**Background**

Pilots who film and carry small loads from the air need a 10-inch FPV quadcopter drone: four propellers, flown by radio through video goggles. They fly from fields and car parks, crash now and then, and repair the aircraft themselves. It is sold without a battery.

**Goals**

- Carry 3 kg of payload besides the battery.
- With that load, give at least 1.5 times its weight in thrust for ten seconds.
- Hover for at least 25 minutes without payload.
- Let the pilot set the camera by hand from level to at least 35° up.
- Let a broken arm be changed without taking out the circuit boards.

**Constraints**

- Volume: 3,000 a year. Works cost: about €250 without battery.
- Battery: 6S lithium, 22.2 V, 8 Ah, 1.1 kg, up to 55 mm wide and 50 mm high, with an XT60 plug (60 A continuous, 120 A for ten seconds).
- Mass without battery: at most 1.2 kg.
- Outline with turning propellers: within 660 x 600 mm, and 230 mm high with the antenna fitted, to stand in a car boot.
- At least 45 mm free under the body, for rough grass.
- Outdoor use in dry weather, in air up to 40 °C.
- It must take a 19 mm wide camera with M2 side threads, a 36 mm square video transmitter with M3 threads on a 30.5 mm square, a 150 mm SMA video antenna, and a 915 MHz receiver with a 145 mm T antenna. Circuit boards mount on the usual 30.5 mm square, so that owners can replace them.
- The maker is a small multirotor and motor shop. It can't cut carbon laminate. Assembly is by hand, one person to a bench.

## Design

**What the load asks of each rotor**

At the mass limit the loaded aircraft weighs 1.2 + 1.1 + 3 = 5.3 kg, or 52 N, so each rotor hovers at 13 N. A 254 mm disc has 0.0507 m², and the ideal power is 13^1.5 / √(2 × 1.2 × 0.0507) = 134 W. If 55% of the electrical power ends up as useful work on the air, four rotors draw about 45 A from 22.2 V. The plug bears 60 A, so a loaded hover is sustainable.

For bursts the plug is the limit, not the motors. Thrust goes with power to the two-thirds, so 120 A gives (120/45)^0.67 = 1.9 times the weight. One motor alone can still reach its full thrust in a correction, which I estimate at 45 N. That is the load case for an arm.

**Keeping the blades off the battery**

The battery could hang under the floor. With 45 mm of free ground below a 50 mm pack, the legs grow by over 40 mm and the antenna passes the 230 mm limit. So the pack goes on top, where it stands level with the propellers.

That settles the plan. With the motors on a 272 mm square, the discs would come within 9 mm of the centre line and cut the pack. A larger square works, but 324 mm each way puts the motors on a 458 mm diagonal and lengthens every arm. I widen the aircraft only sideways: front motors at x = ±171, rear at ±162, and 271.5 mm between the rows. The diagonal is 430 mm. The rear discs leave 70 mm for a 55 mm pack, the front ones 88 mm beside the camera, and the discs on each side pass 17.6 mm apart. The outline fits the car boot with fixed arms, so there are no folding hinges to pay for or to work loose.

**Arms that come out, plates that stay**

One sheet cut as a cross would be simple, but one crash would scrap it all. I use four separate arms, clamped between a chin plate below and a deck above. The inner bolt, which also carries the boards, sits in an open slot of the arm. Take out the outer bolt, the standoff's bolt and the two brace screws, slacken the inner bolt, and the arm slides out.

A rear arm leaves the plates about 177 mm from its motor. At 45 N its narrowest section near them, 169 mm from the motor, 16.8 wide and 6 thick, sees 45 × 169 / (16.8 × 6² / 6) = 75 MPa. That is low for 7075-T6, which yields at about 500 MPa; stiffness decides. The motor rises about 4 mm. At 4 mm thickness it would rise 3.4 times as much, and phenolic laminate at 6 mm, with about an eighth of the modulus, would give some 30 mm. So the arms are aluminium.

The plates and braces work mainly in tension and compression, so phenolic laminate can serve, and it is light. With both rear motors at peak, the moment at the middle of the stack is 90 × 149.5 N mm. Deck and chin plate lie 9 mm apart between centres, so each carries about 1,500 N. Beside its 25 mm window the deck has 2 × 11.5 × 3 = 69 mm², which gives 22 MPa. The chin plate, in tension, has about 95 mm² beside its window: 16 MPa, but perhaps three times that at the window's sharp corners. Cloth laminate breaks at some 80 MPa, so the grade and its fatigue strength must be settled before release.

All these pieces are routed from flat sheet. The cost aim decides this over a moulded body: no form tools, and each arm and brace serves the other side when turned over.

The top plate, 2 mm thick, carries 40 N of pack and payload. Its nose is forked because the lens, tilted 40° up, comes right up to the plate's underside, and a solid nose would stand in its view. A 2 mm EPDM pad lifts the pack 0.35 mm above the screw heads.

**Motors and propellers**

Each propeller sits directly on an outrunner of 900 rpm per volt, which gives 0.0106 N m/A. The loaded hover takes about 24 A in each motor's windings (some 11 A from the battery) and 0.25 N m, against 0.5 N m rated at 47 A and 0.9 N m peak at 85 A. The wound stator is bought, 31 mm across and 15 high. We turn and mill the base and cap from 7075-T6, turn the flux ring from mild steel, and turn, harden and grind the stainless shaft.

Two 685 bearings stand 18 mm apart between centres. Propeller pull passes through the washer under the shaft into the lower bearing, and from there to a shoulder in the base, so no press fit carries it. Six teeth on the cap drive the hub. At peak each takes 0.9 / (6 × 0.0055) = 27 N, so the drive doesn't depend on how hard the owner tightens the nut.

The propellers are moulded in PA6-GF30, in two hands.

**Getting heat out of a closed stack**

In the loaded hover the speed controller's switches lose 4 × 2 × 24² × 0.0012 = 5.5 W in conduction. With switching and the rest I estimate 13 W. Air in the frame takes perhaps 0.22 W/K, which alone means a rise of 59 K. But the arms are aluminium and lie in the propellers' wash. So a heat sink under the board reaches through the deck and stands on all four arm roots, with paste. That adds about 0.38 W/K, and the rise drops to 13 / 0.60 = 22 K.

Both boards float in silicone grommets on the stack bolts. The bolts end 1 mm below the top plate.

**Soft parts and leads**

Legs, camera mounts and tail holder are moulded; at this volume one tool for each pays. The nylon legs are 56 mm tall, cored to about 2 mm walls, and share the motors' screws. Metal sleeves take the clamping force, so that creep in the nylon can't slacken the motors. The camera mount is symmetrical, so one mould serves both sides.

The tail holder, in TPU, carries the SMA jack and the T antenna. Upright, the video antenna would reach 238 mm. Leaning at 46°, it reaches 203 mm. The two 12 AWG battery leads are tied to the holder's yoke, so unplugging doesn't pull on the board's solder.

Three 18 AWG leads run along each arm under tape. The flight controller's sockets have three, four, five and eight pins, so no two harnesses can be swapped.

**Building it**

Motors, legs, deck with its pressed-in nuts, boards, camera and tail are built first as units. Chin plate and deck are joined loosely and the arms slid in. The braces set the arms' angles, and only then are the root bolts tightened. Standoffs, motors with legs, transmitter, receiver, heat sink and boards follow, then camera, tail, top plate and pad. Propellers go on last, after a test without them.

**Check against the brief**

- Payload 3 kg: the arms carry it on paper. The slotted top plate, which sees 1.9 × 40 = 76 N in a burst, still has to be calculated; then to be flown.
- Burst thrust 1.5 times weight: 1.9 estimated; to be tested.
- Hover 25 minutes: 8 Ah × 0.8 / 12 A = 32 minutes estimated; to be tested.
- Camera, level to 35°: met, 0 to 40°.
- Arm change with boards in place: met, though the three motor leads must be unsoldered, and the heat sink's paste can only be renewed with the boards out. If one root passed no heat at all, the rise would be 13 / 0.505 = 26 K.
- Pack 55 mm wide and 50 mm high: met, 7.5 mm free on each side at the rear discs, and its top at 140 mm.
- Outline: met, 596 x 526 mm and 203 mm high.
- Ground clearance: met, 51 mm under the ends of the brace screws, the lowest points.
- Mass 1.2 kg: the specification carries 968 g. With solid aluminium arms I expect nearer 1,065 g. Both are inside the limit; the first aircraft must be weighed.
- Air at 40 °C: to be tested.
- Camera, transmitter, antennas, plug and board pattern: met, with 19 mm between the camera's ears, 30.5 mm squares for transmitter and boards, an SMA jack, eyes for the 145 mm T antenna, and an XT60.
- Cost: not costed; parts and hours must be priced against the €250 before release. Flat sheet parts, arms and braces that turn over, and the shared camera mount serve it.

Some weak spots stay open. The firmware must share out the plug's current, since all four motors can't have their peak together; a bench test must prove that it keeps to 120 A. The heat path needs the propellers' wash, so the motors mustn't run loaded for long without it. There is no fuse or switch; the plug isolates. The buyer must be asked whether that will do. Windings and boards are open to the weather.

design.py (build123d, millimetres) builds the pieces and their assembly, and ends with product, the parts list, where each made piece names the folder of its shop programs. Its other words: bodies: what moves as one, the first standing still; joins: how the copies of a body hold; joints: a tree, each at 0 in the pose drawn; holds_by: the pair that keeps a setting, or hand, or load; flexible: thin and springy; stops: copies that meet at the end of a range; cables: drawn only; order: each copy with the way it comes from, and how far; show: about six seconds of the product at work; in_place: wound, tied or threaded where it sits; carries: the load of its use; yearly: how many are made in a year; spec: the ratings, loads, sizes and flows of such a product; drives: what moves each axis; tools: tool points with their payload; balances: it walks, flies, swims or balances; tolerances: datums, sizes and fits that matter, by piece. Part 1 of 2:

FILE: design.py
"""10-inch FPV quadcopter. The nose points to -y, the aircraft's left side is +x."""
import math

from build123d import *


# ---------------------------------------------------------------- levels
LEG_H = 56
ARM_T = 6
PLATE_T = 3
TOP_T = 2
PAD_T = 2
NOSE_H = 30  # clear height over the chin plate
BAY_H = NOSE_H - ARM_T - PLATE_T  # clear height over the deck
Z_CHIN = LEG_H - PLATE_T
Z_DECK = LEG_H + ARM_T
Z_BAY = Z_DECK + PLATE_T
Z_TOP = LEG_H + NOSE_H
Z_PAD = Z_TOP + TOP_T

# ---------------------------------------------------------------- frame
M3_CLEAR = 3.2
M3 = 3
M3_TAP_DRILL = 2.5
PRESS_NUT_HOLE = 4.2  # for an M3 broaching nut, whose 4.7 knurl cuts into the laminate
STACK_PITCH = 30.5  # standard flight stack and transmitter pattern
STACK_Y = -12.5
VTX_Y = 54
NOSE_BAY_Y = -74
NOSE_POST, FRONT_POST, REAR_POST, TAIL_POST = (18, -123), (27, -46), (25, 21), (16, 86)
FRONT_BOLT, REAR_BOLT = (26, -36), (26, 4)
POST_D, POST_WAIST_D, POST_COLLAR, POST_THREAD = 5.5, 4.8, 4, 9

# An arm lies along its own x with the motor at the origin. "side" is the edge that faces the brace.
FRONT = dict(motor=(171, -134.5), sweep=-34, side=1, lug=-62, tape=-42, tape_pitch=54, post=FRONT_POST, bolt=FRONT_BOLT)
REAR = dict(motor=(162, 137), sweep=43, side=-1, lug=-73, tape=-49, tape_pitch=56, post=REAR_POST, bolt=REAR_BOLT)
ARM_HALF, ARM_GROWTH = 6.4, 0.8  # half width at the outer tape band, and its growth from band to band
ARM_NECK, ARM_SHOULDER = -18, -160
ARM_PAD = [(-8, 13, 4), (0, 9, 5), (8, 13, 4)]
ARM_TIP = (29.5, 0, 5.5)
ARM_WINDOW = [(13, -5, 1.6), (23, 0, 1.6), (13, 5, 1.6)]
ARM_SHAFT_HOLE = 8
ARM_SLOT, ARM_SLOT_PLAY = 14, 0.4  # open toward the root, so that an arm slides off its stack bolt
ROOT_GAP = 0.1
# The roots meet under the deck; their corners on either side of the slot, as they lie in the frame
FRONT_ROOT = [(22, -25, 8), (18, STACK_Y - ROOT_GAP, 2), (8, STACK_Y - ROOT_GAP, 2)], [(ROOT_GAP, -24, 2), (ROOT_GAP, -36, 2), (23, -50.5, 4), (30.5, -49.5, 6)]
REAR_ROOT = [(21, -8, 8), (18, STACK_Y + ROOT_GAP, 2), (9, STACK_Y + ROOT_GAP, 2)], [(ROOT_GAP, -3.5, 2), (ROOT_GAP, -1, 2), (18, 15.5, 6), (21, 26, 4.5), (30.5, 26, 8)]
LUG_OFFSET, LUG_PITCH, LUG_R = 7.5, 8, 4
BRACE_W, BRACE_BOSS_D, BRACE_BOSS_AHEAD, BRACE_HOLE = 7.5, 13, 4, 4.5

# Plate outlines: the left half from nose to tail as (x, y, corner radius).
WINDOW_R = 1.1  # a little over the 2 mm router bit
WAIST = [(30.5, -52, 4.5), (32.5, -43, 5), (30.5, -32, 8), (24, -22, 14), (24, -10, 14), (30.5, 0, 6), (32.5, 14, 8), (30, 27, 5)]
CHIN_EDGE = [(0, -133, 5.5), (9, -120, 4), (14, -123, 3), (17, -129, 4), (24, -124, 4), (16.5, -112, 10), (16.5, -95, 4), (20, -89, 4), (16.5, -84, 4),
             (16.5, -64, 4), (19, -61, 4), (19, -51, 3), *WAIST, (20, 27, 5), (11, 15, 8)]
CHIN_WINDOWS = [[(0, -126, 1.5), (5, -114.5, 4), (0, -106, 3), (-5, -114.5, 4)], [(-7, -60, 2), (7, -60, 2), (7, -51, 2), (-7, -51, 2)]]
DECK_EDGE = [(8, -46, 8), (18, -51, 6), *WAIST, (19.5, 27, 4), (19.5, 42, 4), (17, 46, 5), (17, 62, 5), (19.5, 66, 4), (19.5, 72, 4), (17, 76, 5),
             (20.5, 82, 5), (20.5, 90.5, 4.5), (12, 90.5, 4), (8, 86.5, 4)]
STACK_WINDOW = [(0, STACK_Y - 9, 2), (9, STACK_Y, 2), (0, STACK_Y + 9, 2), (-9, STACK_Y, 2)]
BAY_HOLE = 16
SINK_WINDOW = 25  # in the deck, for the heat sink's boss
TOP_EDGE = [(10, -89, 14), (20, -110, 7), (12.5, -123, 4), (15, -128, 4), (21.5, -127.5, 4), (33, -104, 5.5), (22.5, -97, 5), (22.5, -85, 4), (35, -83, 5),
            (35, -72, 5), (20.5, -72, 4), (20.5, -52, 4), (32, -51, 4.6), (32, -42, 4.6), (20.5, -35, 6), (20.5, 13, 5), (29.8, 17, 4.4), (29.8, 25.5, 4.4),
            (20, 28, 6), (16.5, 35, 8), (16.5, 72, 6), (20.6, 78, 5), (20.6, 90.6, 4.2), (11.4, 90.6, 4.2), (11.4, 74, 11)]
TOP_HOLES = [(29.5, -77.5), (26, -105)]  # spare holes for an action camera's mount
TOP_HOLE_D, TOP_EYE_Y, TOP_EYE_D = 3.5, -82, 4
TOP_SIDE_WINDOWS = [[(10, -72), (15, -72), (15, -51), (10, -55)], [(6.5, -84), (11, -77.5), (17.5, -85), (11, -87.5)]]
TOP_HEART = [(-4.5, -75), (4.5, -75), (4.5, -62), (0, -67), (-4.5, -62)]
# Chevron slots of plate and pad: inner x, outer x, length, rise, and the y of each inner front corner.
WIDE_SLOTS = (5, 14.5, 8, 8, (-47, -26, -5))
NARROW_SLOTS = (4.5, 10.5, 8, 5.5, (14, 33.5))
TAIL_SLOTS = (*NARROW_SLOTS[:4], (52,))
PAD_EDGE = [(0, -63, 3), (11, -50, 2), (21.5, -49.5, 2), (22, -41, 3), (18.5, -35, 3), (18.5, 10, 3), (20, 14, 3), (20, 25, 3), (15, 31, 3), (14.5, 50, 2), (11, 52.5, 2), (0, 43, 3)]

# ---------------------------------------------------------------- legs
LEG_FLANGE, LEG_FLANGE_R, LEG_FLANGE_T = 25, 8, 2.5
LEG_RIB_T, LEG_RIB_TIP_T = 6, 5
LEG_TOP_R, LEG_TIP_R, LEG_TIP_ROUND, LEG_SHOE = 5.6, 4.7, 4, 16
LEG_WALL, LEG_DRAIN = 2, 2  # cored from the top, and drained through the tip
LEG_SLEEVE_D = 4.5  # metal sleeves in the flange take the motor screws' clamping force

# ---------------------------------------------------------------- motor 3115, heights over the arm
MOTOR_PCD = 19
BELL_D = 37.5
RING_ID = 34  # a wall of 1.75 carries the magnets' flux below the steel's knee
RING_Z0, RING_Z1, RIM_Z = 6, 23.5, 26
STATOR_D, STATOR_BORE, STATOR_Z, STATOR_H = 31, 14, 7, 15
SLOTS, POLES = 12, 14
YOKE_D, TOOTH_W, SHOE_T, SHOE_ARC = 19, 2.6, 0.9, 24
END_TURN = 2.2
AIR_GAP, MAGNET_W, GLUE = 0.25, 6, 0.02
FOOT_H, FOOT_LOBE, FOOT_WAIST, SHOULDER_D = 4, (16.2, 3.2), (8, 8), 15.4  # the foot's corners as (distance, radius)
BEARING_D, BEARING_W, SHAFT_D = 11, 5, 5  # 685 bearings
BEARING_SEAT, BEARING_SEAT_BAND = BEARING_D - 0.01, (-0.005, 0.006)  # tolerance M6
JOURNAL_PLAY = 0.007  # tolerance g5: the bell slides into the inner rings by hand
TUBE_H, TUBE_BORE, LOWER_BEARING_Z = 23.5, 9, 0.5
UPPER_BEARING_Z = TUBE_H - BEARING_W
SEAT_Z, SEAT_D, CAP_UNDER_Z, CAP_EAVE_Z = 30.5, 15, 26, 24.5
CAP_BORE, CAP_PRESS = 6, 0.03
RING_PRESS = 0.05  # the spigot is tight in the flux ring, and centres it
SPIGOT_R = (RING_ID + RING_PRESS) / 2
RIM_CHAMFER = 0.6
FINGER_H, FINGER_PLAY = 4, 0.1
TEETH, TOOTH_IN, TOOTH_OUT, TOOTH_H, TOOTH_GAP = 6, 4.6, 6.4, 0.8, 3  # on the propeller seat
PUTTY_W, PUTTY_T = 8, 1.2
SPOKES, SPOKE_W, CAP_WINDOW_R, CAP_WINDOW_IN, CAP_WINDOW_OUT = 8, 1.6, 1.6, 8, 15.7
SHAFT_TOP, SHAFT_THREAD_Z = 47.5, 37.5
STEP_D, STEP_H, COLLAR_D, END_PLAY = 6.8, 0.5, 8.5, 0.15  # the step stands on the inner ring, the collar carries the cap
SHAFT_HOLLOW_D, SHAFT_HOLLOW, RETAINER_THREAD, RETAINER_DRILL = 2, 8, 7, 9.5  # depths
LEAD_IN = 0.3

# ---------------------------------------------------------------- propeller 10 x 5 x 3
PROP_D, BLADES = 254, 3
HUB_D, HUB_H, HUB_BORE = 17, 8.5, SHAFT_D + 0.02
HUB_POCKETS, HUB_POCKET_R, HUB_POCKET_W, HUB_POCKET_H, HUB_POCKET_ARC = TEETH, (TOOTH_IN + TOOTH_OUT) / 2, 2.2, 6.5, 22  # the seat's teeth stand in them
BLADE_LAND = 0.5  # thickness of both edges
BLADE_ARCH = 0.04  # the section is arched by this share of its chord, and is hollow below
# radius, y of leading and trailing edge, z of leading and trailing edge, thickness
BLADE = [(6, 4.5, -4.5, 6.2, 2, 3.4), (11, 5.4, -6.2, 6.6, 1.5, 3.1), (18, 6.8, -8.3, 7.2, 1, 2.8), (28, 8.1, -10.5, 7.8, 0.8, 2.4), (40, 8.9, -11, 8, 0.9, 2.2),
         (55, 9, -9.7, 7.8, 1.5, 2), (70, 8.4, -8.2, 7.3, 2.2, 1.7), (85, 7.2, -7, 6.6, 2.9, 1.5), (98, 5.6, -6.2, 5.9, 3.3, 1.3), (110, 3.7, -5.5, 5.3, 3.7, 1.2),
         (119, 1.7, -4.9, 5, 3.9, 1), (124, 0.2, -4.6, 4.7, 4, 0.9), (PROP_D / 2 - 0.1, -1.6, -3.8, 4.4, 4.1, 0.8)]
NUT_H, NUT_FLANGE_D, NUT_AF = 7.3, 11.8, 8
# name, arm, side, hand (1 turns anticlockwise from above), angle of the first blade
ROTORS = [("front left", FRONT, 1, -1, -25.5), ("front right", FRONT, -1, 1, -51), ("rear left", REAR, 1, 1, 59.5), ("rear right", REAR, -1, -1, 16)]

# ---------------------------------------------------------------- camera
CAMERA_W = 19  # standard micro camera
CAMERA_Y, CAMERA_Z, CAMERA_TILT, CAMERA_TILT_MOST = -108, LEG_H + NOSE_H / 2, 8, 40
CAMERA_BACK, CAMERA_FRONT, LENS_ROOT, LENS_FRONT, LENS_D, GLASS_D = 8, 3, 7, 15.5, 14, 10
CAMERA_SOCKET = (8, 3, 3)
SLEEVE_D, SLEEVE_BORE, EAR_T, EAR_H, EAR_START = 8.4, POST_D - 0.2, 2.8, 13, 7
PIVOT_D, PIVOT_L, PIVOT_THREAD, PIVOT_HOLE = 3, 2.5, 3.8, 3.2  # shoulder screws seat on the camera and squeeze the ears by 0.3
TILT_SLOT_R = 6  # a second screw in an arc slot ends the tilt

# ---------------------------------------------------------------- tail
MAST_Y, MAST_Z, MAST_SLOPE = 116, Z_TOP - 7, 46  # where the video antenna leaves the holder, and its angle over the floor
TAIL_WALL, CHEEK_X = 3, 13
SHELF_DOWN, LIP_CUT, BRIDGE_Y = 6.5, 1, 99
CHEEK_WINDOW = [(92, Z_BAY + 3.5, 1), (103, Z_BAY + 3.5, 1), (97, Z_TOP - 5, 1), (92, Z_TOP - 5, 1)]
HORN = [(85.5, Z_TOP + 6, 1), (90.5, Z_TOP + 14, 1), (96, Z_TOP + 12, 2), (107, Z_TOP, 0), (101, Z_TOP - TAIL_WALL, 0), (BRIDGE_Y, Z_TOP - TAIL_WALL, 0)]
HORN_X0, HORN_X1 = 5, 11
DIPOLE_Y, DIPOLE_Z, DIPOLE_SPAN, DIPOLE_BODY_D, DIPOLE_EYE_D, DIPOLE_EYE_X = 115, Z_BAY + 4.5, 145, 4.5, 8.5, 18
DIPOLE_EYE_BORE, DIPOLE_HUB_D = DIPOLE_BODY_D - 0.2, 5.3  # the hub is pushed through one eye, and lies between the cheeks
COAX_GROOVE_W, COAX_GROOVE_R = 1.2, 3.2  # the antenna's lead goes through the eye ahead of the hub
YOKE_Y0, YOKE_Y1, YOKE_W, YOKE_R, YOKE_EDGE = 66, 75.5, 4, 10, 1.5  # it lines the top plate's notch, and the battery leads are tied to it
TIE_Y, TIE_W, TIE_T, TIE_PLAY, TIE_HEAD = 70.5, 2.5, 1, 0.3, (3.5, 4.5, 4)
SMA_D, SMA_PITCH, SMA_AF, SMA_HOLE, SMA_OUT = 6.35, 0.706, 8, 6.5, 8  # SMA: 1/4-36
SMA_NUT_T, SMA_PLUG_Z, SMA_PLUG_H, SMA_TAIL = 2, 3.5, 10, 11
SMA_FLANGE, SMA_FLANGE_T, SMA_SCREW_X, M2, M2_CLEAR = (16, 5.7), 2, 6.1, 2, 2.2  # two-hole SMA flange, which keeps the jack from turning
MAST_D, MAST_L, ANTENNA_CAP_D, ANTENNA_TOP_D, ANTENNA_CAP_H, FLUTES = 3.2, 142, 33, 29, 17, 10
FLUTE_R, FLUTE_DEPTH = 9, 1.3
PLUG_AT, PLUG_WAY, PLUG_ACROSS = (5, 110.5, Z_TOP + 17), (5, 16, 13), (15, 0, -4)
PLUG_W, PLUG_T, PLUG_L, COVER_L, PLUG_PINS = 15.5, 8, 13, 10, 7.2  # XT60
COVER_TAB, COVER_RIBS, COVER_RIB_PITCH = (7, 1.6), 3, 2

# ---------------------------------------------------------------- electronics
BOARD_T, BOARD_HOLE, BOARD_R = 1.6, 4, 3
ESC_W, ESC_NOSE, FC_W = 48, -33, 38
ESC_EDGE = [(13, ESC_NOSE, 3), (ESC_W / 2, -24, 3), (ESC_W / 2, 24, 3), (19, 34, 3), (6.5, 34, 2), (6.5, 44, 3)]  # its tongue carries the capacitor
GROMMET_D, GROMMET_SHORT, GROMMET_LONG = 6.4, 2, 3.2
PRESS_NUT_D, PRESS_NUT_H, PRESS_NUT_SHANK = 5.6, 1.5, 1.5
Z_ESC = Z_BAY + PRESS_NUT_H + GROMMET_SHORT
Z_FC = Z_ESC + BOARD_T + 2 * GROMMET_LONG
# The speed controller's heat sink stands on the arm roots with its boss, and its plate lies just clear of the deck
SINK_W, SINK_L, SINK_R, SINK_T, SINK_H = 40, 49, 2, 1.3, PLATE_T + PRESS_NUT_H
SINK_BOSS_D, SINK_CHAMFER, SINK_VENT, SINK_HOLE = SINK_WINDOW - 0.4, 0.5, 12, 6.5
THERMAL_PAD_W, THERMAL_PAD_T = 11, Z_ESC - Z_DECK - SINK_H  # one under each row of switches, which sink 1 mm into it
# Pads and sockets, from the middle of the stack
PHASE_X, PHASE_PITCH, PHASE_HOLE = 22, 5.9, 2
BATTERY_PAD, BATTERY_HOLE = (10.5, 28.8), 4
CAPACITOR_PAD, CAPACITOR_HOLE = (2.5, 25), 0.9
CAPACITOR_D, CAPACITOR_L, CAPACITOR_LEG, CAPACITOR_LIFT = 12.5, 20, 2, 0.5
CAPACITOR_BED = (8, 15, 2.5)
SOCKET_H, REAR_SOCKET_X = 1.5, 4.5
VTX_W, VTX_FOOT, VTX_BODY, VTX_FIN, VTX_FINS = 36, 3, 5, 3, 11
RECEIVER, RECEIVER_Y, FOAM_T = (18, 11, 4), 79, 1
PHASE_D, BATTERY_D, SIGNAL_D = 2.1, 4.2, 0.8  # 18, 12 and 30 AWG
TAPE_W, TAPE_T = 18, 0.3
Z_LEADS = Z_TOP - TAIL_WALL - BATTERY_D / 2  # the battery leads lie against the yoke

UP = (Align.CENTER, Align.CENTER, Align.MIN)
DOWN = (Align.CENTER, Align.CENTER, Align.MAX)


# ================================================================ helpers
def polar(r, degrees):
    return r * math.cos(math.radians(degrees)), r * math.sin(math.radians(degrees))


def rounded(corners, radius=0):
    """A face through (x, y, radius) corners; a radius shrinks where its two sides are too short for it."""
    points = [Vector(c[0], c[1]) for c in corners]
    count = len(points)
    sides = [points[(i + 1) % count] - points[i] for i in range(count)]
    turns = [math.radians(sides[i - 1].get_angle(sides[i])) for i in range(count)]
    wanted = [(c[2] if len(c) > 2 else radius) * math.tan(turn / 2) for c, turn in zip(corners, turns)]
    room = [min(1, sides[i].length / max(wanted[i] + wanted[(i + 1) % count], 1e-9)) for i in range(count)]
    cut = [wanted[i] * min(room[i - 1], room[i]) for i in range(count)]
    edges = []
    for i in range(count):
        back, ahead = sides[i - 1].normalized(), sides[i].normalized()
        start, end = points[i] + ahead * cut[i], points[(i + 1) % count] - ahead * cut[(i + 1) % count]
        if cut[i] > 1e-6:
            edges.append(Edge.make_tangent_arc(points[i] - back * cut[i], back, start))
        if (end - start).length > 1e-6:
            edges.append(Edge.make_line(start, end))
    face = Face(Wire(edges))
    return face if face.normal_at().Z > 0 else -face


def other_side(corners):
    return [(-c[0], *c[1:]) for c in reversed(corners)]


def whole(half):
    return half + [c for c in other_side(half) if c[0]]


def pairs(*points):
    return [(side * x, y) for x, y in points for side in (1, -1)]


def square(y):
    """The four holes of a stack pattern about (0, y)."""
    return pairs((STACK_PITCH / 2, y - STACK_PITCH / 2), (STACK_PITCH / 2, y + STACK_PITCH / 2))


def chevrons(*rows):
    left = [[(x0, y), (x1, y + rise), (x1, y + rise + length), (x0, y + length)] for x0, x1, length, rise, ys in rows for y in ys]
    return left + [other_side(slot) for slot in left]


def from_arm(arm, along, across, side=1):
    """A point of an arm, in the frame."""
    (ax, ay), (bx, by) = polar(along, arm["sweep"]), polar(across, arm["sweep"] + 90)
    return side * (arm["motor"][0] + ax + bx), arm["motor"][1] + ay + by


def to_arm(arm, x, y, *rest):
    point = Vector(x - arm["motor"][0], y - arm["motor"][1]).rotate(Axis.Z, -arm["sweep"])
    return (point.X, point.Y, *rest)


def half_width(arm, along):
    return ARM_HALF + ARM_GROWTH * (arm["tape"] - along) / arm["tape_pitch"]


def lug_holes(arm):
    return [(arm["lug"] + k * LUG_PITCH / 2, arm["side"] * LUG_OFFSET) for k in (-1, 1)]


def revolved(profile, axis=Axis.Z):
    """Adds a turned body from its (radius, z) profile to the part being built."""
    revolve(Plane.XZ * rounded(profile), axis)


MOTOR_HOLES = [polar(MOTOR_PCD / 2, 45 + 90 * k) for k in range(4)]
BRACE_HOLES = [from_arm(arm, *hole) for arm in (FRONT, REAR) for hole in lug_holes(arm)]
PHASE_PADS = [(side * PHASE_X, (k - 2.5) * PHASE_PITCH) for side in (1, -1) for k in range(6)]


# ================================================================ frame plates
def build_arm(arm, root):
    side, lug = arm["side"], arm["lug"]
    reach = LUG_PITCH / 2 + LUG_R
    neck = (ARM_NECK, half_width(arm, ARM_NECK), 15)
    brace_edge = [*reversed(ARM_PAD), neck, (lug + reach + 1, half_width(arm, lug + reach), 2), (lug + reach - 0.5, LUG_OFFSET + LUG_R, LUG_R),
                  (lug - reach + 0.5, LUG_OFFSET + LUG_R, LUG_R), (lug - reach - 1, half_width(arm, lug - reach), 2), (ARM_SHOULDER, half_width(arm, ARM_SHOULDER), 10)]
    x, y = to_arm(arm, STACK_PITCH / 2, STACK_Y - side * STACK_PITCH / 2)
    half = M3_CLEAR / 2
    mouth, end = x - ARM_SLOT, x + half + ARM_SLOT_PLAY
    slot = [(mouth, y + side * half, 1), (end, y + side * half, half), (end, y - side * half, half), (mouth, y - side * half, 1)]
    before, after = ([to_arm(arm, *c) for c in corners] for corners in root)
    corners = [ARM_TIP, *[(s, side * v, r) for s, v, r in brace_edge], *before, *slot, *after, *[(s, -side * v, r) for s, v, r in (neck, *ARM_PAD)]]
    with BuildPart() as part:
        with BuildSketch():
            add(rounded(corners))
            add(rounded(ARM_WINDOW), mode=Mode.SUBTRACT)
            Circle(ARM_SHAFT_HOLE / 2, mode=Mode.SUBTRACT)
            with Locations(*MOTOR_HOLES, *lug_holes(arm), to_arm(arm, *arm["post"]), to_arm(arm, *arm["bolt"])):
                Circle(M3_CLEAR / 2, mode=Mode.SUBTRACT)
        extrude(amount=ARM_T)
    return part.part


def make_front_arm():
    return build_arm(FRONT, FRONT_ROOT)


def make_rear_arm():
    return build_arm(REAR, REAR_ROOT)


def make_chin_plate():
    with BuildPart() as part:
        with BuildSketch():
            add(rounded(whole(CHIN_EDGE)))
            for window in (*CHIN_WINDOWS, STACK_WINDOW):
                add(rounded(window), mode=Mode.SUBTRACT)
            with Locations((0, NOSE_BAY_Y)):
                Circle(BAY_HOLE / 2, mode=Mode.SUBTRACT)
            with Locations(*pairs(NOSE_POST, FRONT_POST, REAR_POST, FRONT_BOLT, REAR_BOLT), *square(STACK_Y), *square(NOSE_BAY_Y)):
                Circle(M3_CLEAR / 2, mode=Mode.SUBTRACT)
        extrude(amount=PLATE_T)
    return part.part


def make_deck():
    with BuildPart() as part:
        with BuildSketch():
            add(rounded(whole(DECK_EDGE)))
            with Locations((0, STACK_Y)):
                Circle(SINK_WINDOW / 2, mode=Mode.SUBTRACT)
            with Locations((0, VTX_Y)):
                Circle(BAY_HOLE / 2, mode=Mode.SUBTRACT)  # air for the transmitter
            with Locations(*pairs(FRONT_POST, REAR_POST, TAIL_POST), *square(VTX_Y)):
                Circle(M3_CLEAR / 2, mode=Mode.SUBTRACT)
            with Locations(*pairs(FRONT_BOLT, REAR_BOLT), *square(STACK_Y)):
                Circle(PRESS_NUT_HOLE / 2, mode=Mode.SUBTRACT)
        extrude(amount=PLATE_T)
    return part.part


def make_top_plate():
    with BuildPart() as part:
        with BuildSketch():
            add(rounded(whole(TOP_EDGE)))
            for window in (*chevrons(WIDE_SLOTS, NARROW_SLOTS, TAIL_SLOTS), *TOP_SIDE_WINDOWS, *map(other_side, TOP_SIDE_WINDOWS), TOP_HEART):
                add(rounded(window, WINDOW_R), mode=Mode.SUBTRACT)
            with Locations(*pairs(NOSE_POST, FRONT_POST, REAR_POST, TAIL_POST)):
                Circle(M3_CLEAR / 2, mode=Mode.SUBTRACT)
            with Locations(*pairs(*TOP_HOLES)):
                Circle(TOP_HOLE_D / 2, mode=Mode.SUBTRACT)
            with Locations((0, TOP_EYE_Y)):
                Circle(TOP_EYE_D / 2, mode=Mode.SUBTRACT)
        extrude(amount=TOP_T)
    return part.part


def make_brace():
    holes = [Vector(h) for h in BRACE_HOLES]
    front, rear = (holes[0] + holes[1]) / 2, (holes[2] + holes[3]) / 2
    span = rear - front
    boss = (front + rear) / 2 - span.normalized() * BRACE_BOSS_AHEAD
    with BuildPart() as part:
        with BuildSketch() as sketch:
            with Locations((front + rear) / 2):
                Rectangle(span.length, BRACE_W, rotation=math.degrees(math.atan2(span.Y, span.X)))
            with Locations(boss):
                Circle(BRACE_BOSS_D / 2)
            for end, arm in ((front, FRONT), (rear, REAR)):
                with Locations(end):
                    SlotCenterToCenter(LUG_PITCH, 2 * LUG_R, rotation=arm["sweep"])
            fillet([v for v in sketch.vertices() if (Vector(v) - boss).length < BRACE_BOSS_D], 4)
            along = [v for v in sketch.vertices() if abs((Vector(v) - boss).cross(span.normalized()).length - BRACE_W / 2) < 1e-4]
            fillet([v for v in along if (Vector(v) - boss).length > 2 * BRACE_BOSS_D], 2)
            with Locations(*BRACE_HOLES):
                Circle(M3_CLEAR / 2, mode=Mode.SUBTRACT)
            with Locations(boss):
                Circle(BRACE_HOLE / 2, mode=Mode.SUBTRACT)
        extrude(amount=PLATE_T)
    return part.part


def make_battery_pad():
    with BuildPart() as part:
        with BuildSketch():
            add(rounded(whole(PAD_EDGE)))
            for slot in chevrons(WIDE_SLOTS, NARROW_SLOTS):
                add(rounded(slot, WINDOW_R), mode=Mode.SUBTRACT)
        extrude(amount=PAD_T)
    return part.part


def post_profile(height):
    """Outside of a standoff as (radius, z): a collar at each end and a slimmer waist."""
    r, waist = POST_D / 2, POST_WAIST_D / 2
    lower = [(r - LEAD_IN, 0), (r, LEAD_IN), (r, POST_COLLAR), (waist, POST_COLLAR + 1)]
    return lower + [(x, height - z) for x, z in reversed(lower)]


def build_standoff(height):
    with BuildPart() as part:
        revolved([(M3 / 2, 0), *post_profile(height), (M3 / 2, height), (M3 / 2, height - POST_THREAD), (M3_TAP_DRILL / 2, height - POST_THREAD),
                  (M3_TAP_DRILL / 2, POST_THREAD), (M3 / 2, POST_THREAD)])
    return part.part


def make_long_standoff():
    return build_standoff(NOSE_H)


def make_short_standoff():
    return build_standoff(BAY_H)


# ================================================================ mouldings
def make_leg():
    under = LEG_H - LEG_FLANGE_T
    with BuildPart() as part:
        with BuildSketch(Plane.XY.offset(under)):
            RectangleRounded(LEG_FLANGE, LEG_FLANGE, LEG_FLANGE_R)
            with Locations(*MOTOR_HOLES):
                Circle(LEG_SLEEVE_D / 2, mode=Mode.SUBTRACT)
        extrude(amount=LEG_FLANGE_T)
        revolved([(0, 0), (LEG_TIP_R, 0, LEG_TIP_ROUND), (LEG_TIP_R + 0.35, LEG_SHOE), (LEG_TOP_R, under), (0, under)])
        # Four tapering ribs, then the core that leaves an even wall
        for wall, top, mode in ((0, under, Mode.ADD), (LEG_WALL, LEG_H, Mode.SUBTRACT)):
            for angle in (0, 90):
                for z, length, width in ((top, LEG_FLANGE - 0.4, LEG_RIB_T), (LEG_TIP_ROUND + wall, 2 * LEG_TIP_R - 0.2, LEG_RIB_TIP_T)):
                    with BuildSketch(Plane.XY.offset(z)):
                        SlotOverall(length - 2 * wall, width - 2 * wall, rotation=angle)
                loft(ruled=True, mode=mode)
        revolve(Plane.XZ * rounded([(0, LEG_WALL), (LEG_TIP_R - LEG_WALL, LEG_WALL, 2), (LEG_TOP_R - LEG_WALL, LEG_H), (0, LEG_H)]), Axis.Z, mode=Mode.SUBTRACT)
        Cylinder(LEG_DRAIN / 2, 2 * LEG_WALL, align=UP, mode=Mode.SUBTRACT)
    return part.part


def blade_section(row, hand):
    """A cambered aerofoil across the blade, with a small land at each edge."""
    r, y_lead, y_trail, z_lead, z_trail, thickness = row
    stations = (0, 0.04, 0.14, 0.33, 0.55, 0.78, 1)
    arch = BLADE_ARCH * (y_lead - y_trail)
    skins = [[Vector(r, hand * (y_lead + (y_trail - y_lead) * u),
                     z_lead + (z_trail - z_lead) * u + 4 * arch * u * (1 - u) + math.copysign(BLADE_LAND / 2, share) + share * (thickness - BLADE_LAND) * 2.6 * math.sqrt(u) * (1 - u))
              for u in stations] for share in (0.8, -0.2)]
    upper, lower = skins[0], skins[1][::-1]
    steps = [math.sqrt(u) + u for u in stations]
    return Wire([Edge.make_spline(upper, parameters=steps), Edge.make_line(upper[-1], lower[0]),
                 Edge.make_spline(lower, parameters=[2 - s for s in reversed(steps)]), Edge.make_line(lower[-1], upper[0])])


def build_propeller(hand):
    blade = Solid.make_loft([blade_section(row, hand) for row in BLADE])
    with BuildPart() as part:
        Cylinder(HUB_D / 2, HUB_H, align=UP)
        with PolarLocations(0, BLADES):
            add(blade)
        Cylinder(HUB_BORE / 2, HUB_H, align=UP, mode=Mode.SUBTRACT)  # on the 5 mm motor shaft
        with BuildSketch():
            for k in range(HUB_POCKETS):
                with BuildLine(mode=Mode.PRIVATE):
                    arc = CenterArc((0, 0), HUB_POCKET_R, 360 / HUB_POCKETS * k - HUB_POCKET_ARC / 2, HUB_POCKET_ARC)
                SlotArc(arc, HUB_POCKET_W)
        extrude(amount=HUB_POCKET_H, mode=Mode.SUBTRACT)
    return part.part


def make_propeller_ccw():
    return build_propeller(1)


def make_propeller_cw():
    return build_propeller(-1)


EAR_X = CAMERA_W / 2 - NOSE_POST[0]  # the ear's inner face, from the sleeve's axis
EAR_Y = CAMERA_Y - NOSE_POST[1]
CAMERA_HOLES = [(0, 0), polar(TILT_SLOT_R, CAMERA_TILT_MOST / 2)]  # (y, z) in each side of the camera


def tilt_arc():
    return Edge.make_three_point_arc(*(Vector(EAR_Y, 0) + Vector(polar(TILT_SLOT_R, k * CAMERA_TILT_MOST / 2)) for k in (-1, 0, 1)))


def make_camera_mount():
    """A sleeve on a nose standoff and an ear for the camera's two screws; turned over, it serves the other side."""
    end = EAR_Y + TILT_SLOT_R + 4
    with BuildPart() as part:
        with BuildSketch():
            add(rounded([(-1, -1, 0), (1, 1, 0), (EAR_X + EAR_T, EAR_START + 1, 2), (EAR_X + EAR_T, end, 0), (EAR_X, end, 0), (EAR_X, EAR_START - 0.5, 4)]))
        extrude(amount=NOSE_H / 2, both=True)
        side = [(-SLEEVE_D, NOSE_H / 2, 0), (2.5, NOSE_H / 2, 0), (6, EAR_H / 2, 5), (end - 0.5, EAR_H / 2, 4.5)]
        with BuildSketch(Plane.YZ):
            add(rounded(side + [(y, -z, r) for y, z, r in reversed(side)]))
            with Locations((EAR_Y, 0)):
                Circle(PIVOT_HOLE / 2, mode=Mode.SUBTRACT)
            SlotArc(tilt_arc(), PIVOT_HOLE, mode=Mode.SUBTRACT)
        extrude(amount=NOSE_POST[0], both=True, mode=Mode.INTERSECT)
        Cylinder(SLEEVE_D / 2, NOSE_H)
        Cylinder(SLEEVE_BORE / 2, NOSE_H, mode=Mode.SUBTRACT)
    return part.part


def on_shelf(up, out=0):
    """(y, z) of a point so far up the tail holder's sloping shelf from the antenna, and so far out of its face."""
    (ay, az), (by, bz) = polar(up, MAST_SLOPE + 90), polar(out, MAST_SLOPE)
    return MAST_Y + ay + by, MAST_Z + az + bz


MAST = Plane((0, MAST_Y, MAST_Z), x_dir=(1, 0, 0), z_dir=(0, *polar(1, MAST_SLOPE)))
SHELF_TOP = on_shelf((Z_TOP - MAST_Z) / math.cos(math.radians(MAST_SLOPE)))
SHELF_LIP = [on_shelf(-SHELF_DOWN, -LIP_CUT), on_shelf(LIP_CUT / math.tan(math.radians(MAST_SLOPE)) - SHELF_DOWN)]  # an upright land, where the gate is
SHELF_KNEE = on_shelf((Z_TOP - TAIL_WALL - on_shelf(0, -TAIL_WALL)[1]) / math.cos(math.radians(MAST_SLOPE)), -TAIL_WALL)


SMA_SCREWS = pairs((SMA_SCREW_X, 0))
TIE_HALF, TIE_GROOVE = BATTERY_D + 0.1, TIE_T + 0.2


def dipole_eye():
    """The opening of an eye: its bore and the groove for the antenna's lead."""
    with BuildSketch(Plane.YZ.offset(CHEEK_X), mode=Mode.PRIVATE) as eye:
        with Locations((DIPOLE_Y, DIPOLE_Z)):
            Circle(DIPOLE_EYE_BORE / 2)
            Rectangle(COAX_GROOVE_R, COAX_GROOVE_W, align=(Align.MAX, Align.CENTER))
    return eye.sketch


def tail_yoke():
    """A bow between the two sleeves, round-edged where the leads rise, with two slots and a groove for their tie."""
    outside, end = CHEEK_X + TAIL_WALL, TAIL_POST[1]
    inside = whole([(outside - YOKE_W, YOKE_Y1, YOKE_R), (outside - YOKE_W, end, 0)])
    with BuildPart() as part:
        with BuildSketch(Plane.XY.offset(Z_TOP - TAIL_WALL)):
            add(rounded(whole([(outside, YOKE_Y0, YOKE_R), (outside, end, 0)])))
            add(rounded(inside), mode=Mode.SUBTRACT)
        extrude(amount=TAIL_WALL)
        fillet([e for e in part.edges().group_by(Axis.Z)[0] if e.center().Y > YOKE_Y1 - 0.1 and abs(e.center().X) < outside - YOKE_W + 0.1], YOKE_EDGE)
        with Locations((0, TIE_Y, Z_TOP)):
            Box(2 * TIE_HALF, TIE_W + 2 * TIE_PLAY, TIE_GROOVE, align=DOWN, mode=Mode.SUBTRACT)
            with GridLocations(2 * TIE_HALF + TIE_T + TIE_PLAY, 1, 2, 1):
                Box(TIE_T + TIE_PLAY, TIE_W + 2 * TIE_PLAY, TAIL_WALL, align=DOWN, mode=Mode.SUBTRACT)
    return part.part


def make_tail_holder():
    """Two sleeves and cheeks, a sloping shelf for the SMA jack, a yoke and two horns for the battery leads, and closed eyes for the T antenna."""
    eye, yoke = dipole_eye(), tail_yoke()
    with BuildPart() as part:
        with BuildSketch(Plane.YZ.offset(CHEEK_X)):
            add(rounded([(TAIL_POST[1], Z_BAY), (DIPOLE_Y + DIPOLE_EYE_D / 2, Z_BAY), *SHELF_LIP, SHELF_TOP, (TAIL_POST[1], Z_TOP)]))
            add(rounded(CHEEK_WINDOW), mode=Mode.SUBTRACT)
        extrude(amount=TAIL_WALL)
        with BuildSketch(Plane.YZ):
            Polygon((BRIDGE_Y, Z_TOP - TAIL_WALL), SHELF_KNEE, on_shelf(-SHELF_DOWN, -TAIL_WALL), *SHELF_LIP, SHELF_TOP, (BRIDGE_Y, Z_TOP), align=None)
        extrude(amount=CHEEK_X)
        with BuildSketch(Plane.YZ.offset(HORN_X0)):
            add(rounded(HORN))
        extrude(amount=HORN_X1 - HORN_X0)
        with Locations((*TAIL_POST, Z_BAY)):
            Cylinder(SLEEVE_D / 2, BAY_H, align=UP)
        with Locations(Plane.YZ.offset(CHEEK_X)), Locations((DIPOLE_Y, DIPOLE_Z)):
            Cylinder(DIPOLE_EYE_D / 2, DIPOLE_EYE_X - CHEEK_X, align=UP)
        extrude(eye, amount=DIPOLE_EYE_X - CHEEK_X, dir=(1, 0, 0), mode=Mode.SUBTRACT)
        mirror(about=Plane.YZ)
        add(yoke)
        with Locations(*above(pairs(TAIL_POST), Z_BAY)):
            Cylinder(SLEEVE_BORE / 2, BAY_H, align=UP, mode=Mode.SUBTRACT)
        with Locations(MAST):
            Cylinder(SMA_HOLE / 2, TAIL_WALL, align=DOWN, mode=Mode.SUBTRACT)  # for a flanged SMA jack
            with Locations(*SMA_SCREWS):
                Cylinder(M2_CLEAR / 2, TAIL_WALL, align=DOWN, mode=Mode.SUBTRACT)
    return part.part


# ================================================================ motor
STATOR_SEAT_R = STATOR_BORE / 2 - GLUE
BASE_OUTSIDE = [(SHOULDER_D / 2, FOOT_H), (SHOULDER_D / 2, STATOR_Z), (STATOR_SEAT_R, STATOR_Z), (STATOR_SEAT_R, TUBE_H - LEAD_IN), (STATOR_SEAT_R - LEAD_IN, TUBE_H)]


def make_motor_base():
    """A four-lobed foot with M3 on a 19 mm circle, and the tube that carries stator and bearings."""
    seat, bore, lower = BEARING_SEAT / 2, TUBE_BORE / 2, LOWER_BEARING_Z + BEARING_W
    with BuildPart() as part:
        with BuildSketch():
            add(rounded([(*polar(distance, 45 * k), r) for k, (distance, r) in enumerate((FOOT_WAIST, FOOT_LOBE) * 4)]))
            Circle(seat + 1, mode=Mode.SUBTRACT)
            with Locations(*MOTOR_HOLES):
                Circle(M3 / 2, mode=Mode.SUBTRACT)
        extrude(amount=FOOT_H)
        revolved([(seat + LEAD_IN, 0), (SHOULDER_D / 2, 0), *BASE_OUTSIDE, (seat + LEAD_IN, TUBE_H), (seat, TUBE_H - LEAD_IN), (seat, UPPER_BEARING_Z),
                  (bore, UPPER_BEARING_Z), (bore, lower), (seat, lower), (seat, LEAD_IN)])
    return part.part


MAGNET_R = STATOR_D / 2 + AIR_GAP
MAGNET_TOP = STATOR_Z + STATOR_H
CAP_RIM = [(SPIGOT_R, RING_Z1), (BELL_D / 2 - RIM_CHAMFER, RING_Z1), (BELL_D / 2, RING_Z1 + RIM_CHAMFER)]
CAP_TOP = [(BELL_D / 2, RIM_Z - RIM_CHAMFER), (BELL_D / 2 - RIM_CHAMFER, RIM_Z), (MAGNET_R + 1, RIM_Z), (SEAT_D / 2, SEAT_Z - 2), (SEAT_D / 2, SEAT_Z)]


def cap_window():
    with BuildSketch(mode=Mode.PRIVATE) as window:
        Circle(CAP_WINDOW_OUT)
        Circle(CAP_WINDOW_IN, mode=Mode.SUBTRACT)
        apex = SPOKE_W / 2 / math.sin(math.pi / SPOKES)
        x, y = polar(BELL_D, 180 / SPOKES)
        Polygon((apex, 0), (apex + x, -y), (apex + x, y), align=None, mode=Mode.INTERSECT)
        fillet(window.vertices(), CAP_WINDOW_R)
    return window.sketch


def make_rotor_cap():
    """The spoked top of the bell. Fingers on its spigot space the magnets, and teeth on its seat drive the propeller."""
    bottom, window = MAGNET_TOP - FINGER_H, cap_window()
    with BuildPart() as part:
        revolved([(CAP_BORE / 2, SEAT_Z), (CAP_BORE / 2, CAP_UNDER_Z + LEAD_IN), (CAP_BORE / 2 + LEAD_IN, CAP_UNDER_Z), (CAP_WINDOW_IN, CAP_UNDER_Z), (MAGNET_R, CAP_EAVE_Z),
                  (MAGNET_R, bottom), (SPIGOT_R - LEAD_IN, bottom), (SPIGOT_R, bottom + LEAD_IN), *CAP_RIM, *CAP_TOP])
        with BuildSketch(Plane.XY.offset(bottom)):
            with PolarLocations(0, SPOKES):
                add(window)
        extrude(amount=SEAT_Z - bottom, mode=Mode.SUBTRACT)
        with Locations((0, 0, bottom)), PolarLocations(MAGNET_R + 0.5, POLES):
            Box(3, MAGNET_W + FINGER_PLAY, FINGER_H, align=UP, mode=Mode.SUBTRACT)
        with BuildSketch(Plane.XY.offset(SEAT_Z)):
            Circle(TOOTH_OUT)
            Circle(TOOTH_IN, mode=Mode.SUBTRACT)
            with PolarLocations(TOOTH_OUT, TEETH, start_angle=180 / TEETH):
                Rectangle(TOOTH_OUT, TOOTH_GAP, mode=Mode.SUBTRACT)
        extrude(amount=TOOTH_H)
    return part.part


def make_flux_ring():
    r, bore = BELL_D / 2, RING_ID / 2
    with BuildPart() as part:
        revolved([(bore, RING_Z0), (r - LEAD_IN, RING_Z0), (r, RING_Z0 + LEAD_IN), (r, RING_Z1), (bore + LEAD_IN, RING_Z1), (bore, RING_Z1 - LEAD_IN)])
    return part.part


SHAFT_Z0 = LOWER_BEARING_Z - END_PLAY
JOURNAL_R, CAP_SEAT_R, CAP_SEAT_Z = (SHAFT_D - JOURNAL_PLAY) / 2, (CAP_BORE + CAP_PRESS) / 2, SEAT_Z - 0.5
SHAFT_LOWER = [(JOURNAL_R - LEAD_IN, SHAFT_Z0), (JOURNAL_R, SHAFT_Z0 + LEAD_IN), (JOURNAL_R, TUBE_H), (STEP_D / 2, TUBE_H), (STEP_D / 2, TUBE_H + STEP_H),
               (COLLAR_D / 2, TUBE_H + STEP_H)]
SHAFT_UPPER = [(COLLAR_D / 2, CAP_UNDER_Z), (CAP_SEAT_R, CAP_UNDER_Z), (CAP_SEAT_R, CAP_SEAT_Z - LEAD_IN), (CAP_SEAT_R - LEAD_IN, CAP_SEAT_Z),
               (SHAFT_D / 2, CAP_SEAT_Z), (SHAFT_D / 2, SHAFT_TOP - 0.5), (SHAFT_D / 2 - 0.5, SHAFT_TOP)]


def make_motor_shaft():
    """Bearing journal, stepped collar, seat for the cap, and the M5 propeller stud."""
    tapped, drilled, hollow = SHAFT_Z0 + RETAINER_THREAD, SHAFT_Z0 + RETAINER_DRILL, SHAFT_TOP - SHAFT_HOLLOW
    with BuildPart() as part:
        revolved([(M3 / 2, SHAFT_Z0), *SHAFT_LOWER, *SHAFT_UPPER, (SHAFT_HOLLOW_D / 2, SHAFT_TOP), (SHAFT_HOLLOW_D / 2, hollow), (0, hollow - 0.3 * SHAFT_HOLLOW_D),
                  (0, drilled + 0.3 * M3_TAP_DRILL), (M3_TAP_DRILL / 2, drilled), (M3_TAP_DRILL / 2, tapped), (M3 / 2, tapped)])
    return part.part


def make_stator_core():
    x, y = polar(STATOR_D, SHOE_ARC / 2)
    with BuildSketch() as shoe:
        Circle(STATOR_D / 2)
        Circle(STATOR_D / 2 - SHOE_T, mode=Mode.SUBTRACT)
        Polygon((0, 0), (x, -y), (x, y), align=None, mode=Mode.INTERSECT)
    with BuildPart() as part:
        with BuildSketch(Plane.XY.offset(STATOR_Z)):
            Circle(YOKE_D / 2)
            with PolarLocations(0, SLOTS):
                Rectangle(STATOR_D / 2 - SHOE_T / 2, TOOTH_W, align=(Align.MIN, Align.CENTER))
                add(shoe.sketch)
            Circle(STATOR_BORE / 2, mode=Mode.SUBTRACT)
        extrude(amount=STATOR_H)
    return part.part


def make_stator_winding():
    """Twelve coils and the ring of wire that links them."""
    inner, outer, middle = YOKE_D / 2 + 0.1, STATOR_D / 2 - SHOE_T - 0.5, STATOR_Z + STATOR_H / 2
    with BuildPart() as coil:
        for r in (inner, outer):
            with BuildSketch(Plane.YZ.offset(r)), Locations((0, middle)):
                RectangleRounded(2 * r * math.tan(math.pi / SLOTS) - 0.6, STATOR_H + 2 * END_TURN, 2)
        loft(ruled=True)
        with Locations((0, 0, middle)):
            Box(STATOR_D, TOOTH_W, STATOR_H, mode=Mode.SUBTRACT)
    with BuildPart() as part:
        with BuildSketch(Plane.XY.offset(STATOR_Z - END_TURN + 0.5)):
            Circle(inner + 1)
            Circle(inner - 1, mode=Mode.SUBTRACT)
        extrude(amount=1.2)
        with PolarLocations(0, SLOTS):
            add(coil.part)
    return part.part


def make_magnet():
    with BuildPart() as part:
        with BuildSketch(Plane.XY.offset(STATOR_Z)):
            Circle(RING_ID / 2 - GLUE)
            Circle(MAGNET_R, mode=Mode.SUBTRACT)
            Rectangle(RING_ID, MAGNET_W, align=(Align.MIN, Align.CENTER), mode=Mode.INTERSECT)
        extrude(amount=STATOR_H)
    return part.part


def make_putty():
    """A dab under the magnets; the balancer gives its place and size for each bell."""
    with BuildPart() as part:
        with BuildSketch(Plane.XY.offset(RING_Z0)):
            Circle(RING_ID / 2 - GLUE)
            Circle(RING_ID / 2 - PUTTY_T, mode=Mode.SUBTRACT)
            Rectangle(RING_ID, PUTTY_W, align=(Align.MIN, Align.CENTER), mode=Mode.INTERSECT)
        extrude(amount=STATOR_Z - RING_Z0 - GLUE)
    return part.part


# ================================================================ boards
def make_speed_controller():
    with BuildPart() as part:
        with BuildSketch():
            add(rounded(whole(ESC_EDGE)))
            for points, d in ((square(0), BOARD_HOLE), (PHASE_PADS, PHASE_HOLE), (pairs(BATTERY_PAD), BATTERY_HOLE), (pairs(CAPACITOR_PAD), CAPACITOR_HOLE)):
                with Locations(*points):
                    Circle(d / 2, mode=Mode.SUBTRACT)
        extrude(amount=BOARD_T)
    return part.part


def make_heat_sink():
    """A plate under the speed controller's switches; its boss, whose face is z = 0, passes their heat on to the four arms."""
    with BuildPart() as part:
        Cylinder(SINK_BOSS_D / 2, SINK_H - SINK_T, align=UP)
        chamfer(part.edges().group_by(Axis.Z)[0], SINK_CHAMFER)
        with BuildSketch(Plane.XY.offset(SINK_H - SINK_T)):
            RectangleRounded(SINK_W, SINK_L, SINK_R)
            with Locations(*square(0)):
                Circle(SINK_HOLE / 2, mode=Mode.SUBTRACT)  # round the press nuts
        extrude(amount=SINK_T)
        Cylinder(SINK_VENT / 2, SINK_H, align=UP, mode=Mode.SUBTRACT)  # air and rain pass down between the roots
    return part.part


def make_flight_controller():
    with BuildPart() as part:
        with BuildSketch():
            RectangleRounded(FC_W, FC_W, BOARD_R)
            with Locations(*square(0)):
                Circle(BOARD_HOLE / 2, mode=Mode.SUBTRACT)
        extrude(amount=BOARD_T)
    return part.part


# ================================================================ bought parts
def hexagon(across, z, height, mode=Mode.ADD):
    extrude(Plane.XY.offset(z) * rounded([polar(across / math.sqrt(3), 60 * k) for k in range(6)]), amount=height, mode=mode)


def build_ring(bore, outside, height):
    with BuildPart() as part:
        Cylinder(outside / 2, height, align=UP)
        Cylinder(bore / 2, height, align=UP, mode=Mode.SUBTRACT)
    return part.part


def ball_track(r, play):
    """From a ring's face at radius r round the raceway."""
    middle, half, floor = BEARING_W / 2, 0.6 - play, 3.25 + play
    return [(r, 0), (r, middle - half), (floor, middle - half), (floor, middle + half), (r, middle + half), (r, BEARING_W)]

def make_inner_ring():
    with BuildPart() as part:
        revolved([(SHAFT_D / 2, 0), *ball_track(3.45, 0), (SHAFT_D / 2, BEARING_W)])
    return part.part


def make_outer_ring():
    # The balls are drawn as one bead, which runs in the inner ring's raceway
    with BuildPart() as part:
        revolved([(BEARING_D / 2, 0), *ball_track(3.6, 0.05), (BEARING_D / 2, BEARING_W)])
    return part.part


def make_button_screw(length):
    """ISO 7380 M3."""
    with BuildPart() as part:
        revolved([(0, -length), (1.15, -length), (M3 / 2, 0.35 - length), (M3 / 2, 0), (2.85, 0), (2.85, 0.35), (2.2, 1.3, 2), (1.2, 1.65), (0, 1.65)])
        hexagon(2, 0.6, 1.1, Mode.SUBTRACT)
    return part.part


def make_camera_screw():
    """An M2 shoulder screw; its shoulder seats on z = 0."""
    with BuildPart() as part:
        revolved([(0, -PIVOT_THREAD), (0.75, -PIVOT_THREAD), (1, 0.25 - PIVOT_THREAD), (1, 0), (PIVOT_D / 2, 0), (PIVOT_D / 2, PIVOT_L), (2.5, PIVOT_L), (2.5, PIVOT_L + 1.8),
                  (2.3, PIVOT_L + 2), (0, PIVOT_L + 2)])
        hexagon(2, PIVOT_L + 0.8, 1.2, Mode.SUBTRACT)
    return part.part


def make_lock_nut():
    """ISO 10511 M3."""
    with BuildPart() as part:
        hexagon(5.5, 0, 2.4)
        revolved([(0, 2.4), (2.6, 2.4), (2.6, 3.4), (2.2, 4), (0, 4)])
        Cylinder(M3 / 2, 4, align=UP, mode=Mode.SUBTRACT)
    return part.part


def make_flange_screw():
    """ISO 4762 M2 x 5."""
    length = TAIL_WALL + SMA_FLANGE_T
    with BuildPart() as part:
        revolved([(0, -length), (0.75, -length), (M2 / 2, 0.25 - length), (M2 / 2, 0), (1.9, 0), (1.9, 2, 0.2), (0, 2)])
        hexagon(1.5, 1, 1, Mode.SUBTRACT)
    return part.part


def make_press_nut():
    # The shank is drawn at the root of its knurl
    r = PRESS_NUT_HOLE / 2 + 0.02
    with BuildPart() as part:
        revolved([(M3 / 2, -PRESS_NUT_SHANK), (r - 0.2, -PRESS_NUT_SHANK), (r, 0.2 - PRESS_NUT_SHANK), (r, 0), (PRESS_NUT_D / 2, 0), (PRESS_NUT_D / 2, PRESS_NUT_H), (M3 / 2, PRESS_NUT_H)])
    return part.part


def make_propeller_nut():
    with BuildPart() as part:
        revolved([(0, 0), (NUT_FLANGE_D / 2, 0), (NUT_FLANGE_D / 2, 1), (3.8, 2), (3.8, NUT_H, 0.8), (0, NUT_H)])
        hexagon(NUT_AF, 1, 4)
        Cylinder(SHAFT_D / 2, NUT_H, align=UP, mode=Mode.SUBTRACT)
    return part.part


def make_grommet():
    """Its neck lies in the board, from z = 0; the long flange is on top."""
    r, neck, top = GROMMET_D / 2, BOARD_HOLE / 2, BOARD_T + GROMMET_LONG
    with BuildPart() as part:
        revolved([(M3 / 2, -GROMMET_SHORT), (r, -GROMMET_SHORT, 0.6), (r, 0), (neck, 0), (neck, BOARD_T), (r, BOARD_T), (r, top, 0.4), (M3 / 2, top)])
    return part.part


CAN = Plane((0, CAPACITOR_PAD[1] + CAPACITOR_LEG, BOARD_T + CAPACITOR_LIFT + CAPACITOR_D / 2), z_dir=(0, 1, 0))


def make_capacitor():
    """It lies on the speed controller's tongue with its legs bent down into the board, whose underside is z = 0."""
    (x, y), z = CAPACITOR_PAD, CAN.origin.Z
    with BuildPart() as part:
        with Locations(CAN):
            Cylinder(CAPACITOR_D / 2, CAPACITOR_L, align=UP)
        fillet(part.edges().filter_by(GeomType.CIRCLE), 0.8)
        for side in (1, -1):
            with BuildLine():
                FilletPolyline((side * x, y + CAPACITOR_LEG + 1, z), (side * x, y, z), (side * x, y, -0.8), radius=0.8)
            with BuildSketch(Plane((side * x, y, -0.8))):
                Circle(0.3)
            sweep()
    return part.part


def make_capacitor_bed():
    """A bead of adhesive between the can and the board."""
    with BuildPart() as part:
        with Locations((0, CAN.origin.Y + 1, BOARD_T)):
            Box(*CAPACITOR_BED, align=(Align.CENTER, Align.MIN, Align.MIN))
        with Locations(CAN):
            Cylinder(CAPACITOR_D / 2 + GLUE, CAPACITOR_L, align=UP, mode=Mode.SUBTRACT)
    return part.part


def make_thermal_pad():
    """The left one, from the middle of the stack; its holes go over two stack bolts and their grommets."""
    with BuildPart() as part:
        with BuildSketch():
            with Locations(((SINK_W - THERMAL_PAD_W) / 2, 0)):
                RectangleRounded(THERMAL_PAD_W, SINK_L, SINK_R)
            with Locations(*square(0)):
                Circle(SINK_HOLE / 2, mode=Mode.SUBTRACT)
        extrude(amount=THERMAL_PAD_T)
    return part.part


def make_cable_tie():
    """Drawn tight round both battery leads and the yoke."""
    low, high = Z_LEADS - BATTERY_D / 2, Z_TOP - TIE_GROOVE
    with BuildPart() as part:
        with BuildSketch(Plane.XZ.offset(-TIE_Y)):
            for grow, mode in ((TIE_T, Mode.ADD), (0, Mode.SUBTRACT)):
                add(rounded(whole([(TIE_HALF + grow, low - grow, BATTERY_D / 2 + grow), (TIE_HALF + grow, high + grow, grow)])), mode=mode)
        extrude(amount=TIE_W / 2, both=True)
        with Locations((TIE_HALF, TIE_Y, Z_LEADS - 0.5)):
            Box(*TIE_HEAD, align=(Align.MIN, Align.CENTER, Align.CENTER))
    return part.part


def make_camera():
    """About its tilt axis, looking along -y."""
    with BuildPart() as part:
        with BuildSketch(Plane.XZ.offset(-CAMERA_BACK)):
            RectangleRounded(CAMERA_W, CAMERA_W, 1.5)
        extrude(amount=CAMERA_BACK + CAMERA_FRONT)
        for y, width, r in ((CAMERA_FRONT, CAMERA_W, 1.5), (LENS_ROOT, LENS_D, 4)):
            with BuildSketch(Plane.XZ.offset(y)):
                RectangleRounded(width, width, r)
        loft(ruled=True)
        r = LENS_D / 2
        barrel = [(0, LENS_ROOT), (r - 0.3, LENS_ROOT), (r - 0.3, LENS_ROOT + 2), (r - 1, LENS_ROOT + 2), (r - 1, LENS_ROOT + 3), (r, LENS_ROOT + 3), (r, LENS_FRONT, 0.8),
                  (GLASS_D / 2, LENS_FRONT), (GLASS_D / 2, LENS_FRONT - 1.5), (0, LENS_FRONT - 1.5)]
        revolve(rounded([(x, -y, *rest) for x, y, *rest in barrel]), Axis.Y)
        with Locations(Plane.YZ.offset(CAMERA_W / 2 - 2.5), Plane.YZ.offset(2.5 - CAMERA_W / 2)), Locations(*CAMERA_HOLES):
            Cylinder(1, 5, mode=Mode.SUBTRACT)
    return part.part


def make_camera_glass():
    with BuildPart() as part:
        revolve(rounded([(0, 1.5 - LENS_FRONT), (GLASS_D / 2, 1.5 - LENS_FRONT), (GLASS_D / 2, 1 - LENS_FRONT), (GLASS_D / 4, 0.2 - LENS_FRONT, 6), (0, 0.2 - LENS_FRONT)]), Axis.Y)
    return part.part


def make_camera_socket():
    with BuildPart() as part:
        with Locations((0, CAMERA_BACK, CAMERA_W / 2 - 0.5)):
            Box(*CAMERA_SOCKET, align=(Align.CENTER, Align.MIN, Align.MAX))
    return part.part


def make_transmitter():
    with BuildPart() as part:
        with BuildSketch(Plane.XY.offset(VTX_FOOT)):
            RectangleRounded(VTX_W, VTX_W, 2.5)
        extrude(amount=VTX_BODY)
        with Locations((0, 0, VTX_FOOT + VTX_BODY)), GridLocations(1, 2.4, 1, VTX_FINS):
            Box(VTX_W, 1, VTX_FIN, align=UP)
        with Locations(*square(0)):
            Cylinder(2.6, VTX_FOOT, align=UP)
            Cylinder(M3 / 2, VTX_FOOT + VTX_BODY - 1, align=UP, mode=Mode.SUBTRACT)
    return part.part


def make_receiver():
    with BuildPart() as part:
        Box(*RECEIVER, align=UP)
        fillet(part.edges().filter_by(Axis.X), 1.2)
    return part.part


def make_foam_tape():
    with BuildPart() as part:
        Box(RECEIVER[0], RECEIVER[1] - 2, FOAM_T, align=UP)
    return part.part


def make_sma_jack():
    with BuildPart() as part:
        revolved([(0, -SMA_TAIL), (1.8, -SMA_TAIL), (1.8, -TAIL_WALL), (SMA_D / 2, -TAIL_WALL), (SMA_D / 2, SMA_OUT), (2.3, SMA_OUT), (2.3, SMA_OUT - 2), (0, SMA_OUT - 2)])
        with BuildSketch(Plane.XY.offset(-TAIL_WALL)):
            SlotOverall(*SMA_FLANGE)
            Circle(SMA_AF / 2)
            with Locations(*SMA_SCREWS):
                Circle(M2 / 2, mode=Mode.SUBTRACT)
        extrude(amount=-SMA_FLANGE_T)
    return part.part


def make_sma_nut():
    with BuildPart() as part:
        hexagon(SMA_AF, 0, SMA_NUT_T)
        Cylinder(SMA_D / 2, SMA_NUT_T, align=UP, mode=Mode.SUBTRACT)
    return part.part


def make_antenna_plug():
    with BuildPart() as part:
        hexagon(SMA_AF, SMA_PLUG_Z + 2, SMA_PLUG_H - 4)
        revolved([(SMA_D / 2, SMA_PLUG_Z), (3.8, SMA_PLUG_Z), (3.8, SMA_PLUG_Z + SMA_PLUG_H - 1), (3, SMA_PLUG_Z + SMA_PLUG_H), (0, SMA_PLUG_Z + SMA_PLUG_H), (0, SMA_OUT), (SMA_D / 2, SMA_OUT)])
        Cylinder(SMA_D / 2, SMA_OUT, align=UP, mode=Mode.SUBTRACT)
    return part.part


def make_video_antenna():
    foot, top, r = SMA_PLUG_Z + SMA_PLUG_H, MAST_L + ANTENNA_CAP_H, MAST_D / 2
    with BuildPart() as part:
        revolved([(0, foot), (2.3, foot), (2.3, foot + 14), (r, foot + 17), (r, MAST_L - 11), (2.2, MAST_L - 11), (3.8, MAST_L - 2, 10), (ANTENNA_CAP_D / 2, MAST_L),
                  (ANTENNA_TOP_D / 2, top, 1), (0, top)])
        lean = math.degrees(math.atan((ANTENNA_CAP_D - ANTENNA_TOP_D) / 2 / ANTENNA_CAP_H))
        with Locations((0, 0, MAST_L + ANTENNA_CAP_H / 2)), PolarLocations((ANTENNA_CAP_D + ANTENNA_TOP_D) / 4 + FLUTE_R - FLUTE_DEPTH, FLUTES):
            Cylinder(FLUTE_R, ANTENNA_CAP_H + 6, rotation=(0, -lean, 0), mode=Mode.SUBTRACT)
    return part.part


def make_dipole():
    tip, body = DIPOLE_SPAN / 2, DIPOLE_BODY_D / 2
    half = [(-tip, 0), (-tip, 1.3, 1), (10 - tip, 1.1), (11 - tip, 0.7), (-DIPOLE_EYE_X - 4, 0.7), (-DIPOLE_EYE_X - 1, body),
            (-CHEEK_X, body), (0.7 - CHEEK_X, DIPOLE_HUB_D / 2)]
    with BuildPart() as part:
        revolve(rounded(half + other_side(half)), Axis.X)
    return part.part


def plug_section(grow):
    w, t = PLUG_W / 2 + grow, PLUG_T / 2 + grow
    return rounded([(-w, -t, 0.6), (w - 2.5, -t, 0.6), (w, 2.5 - t, 0.6), (w, t - 2.5, 0.6), (w - 2.5, t, 0.6), (-w, t, 0.6)])
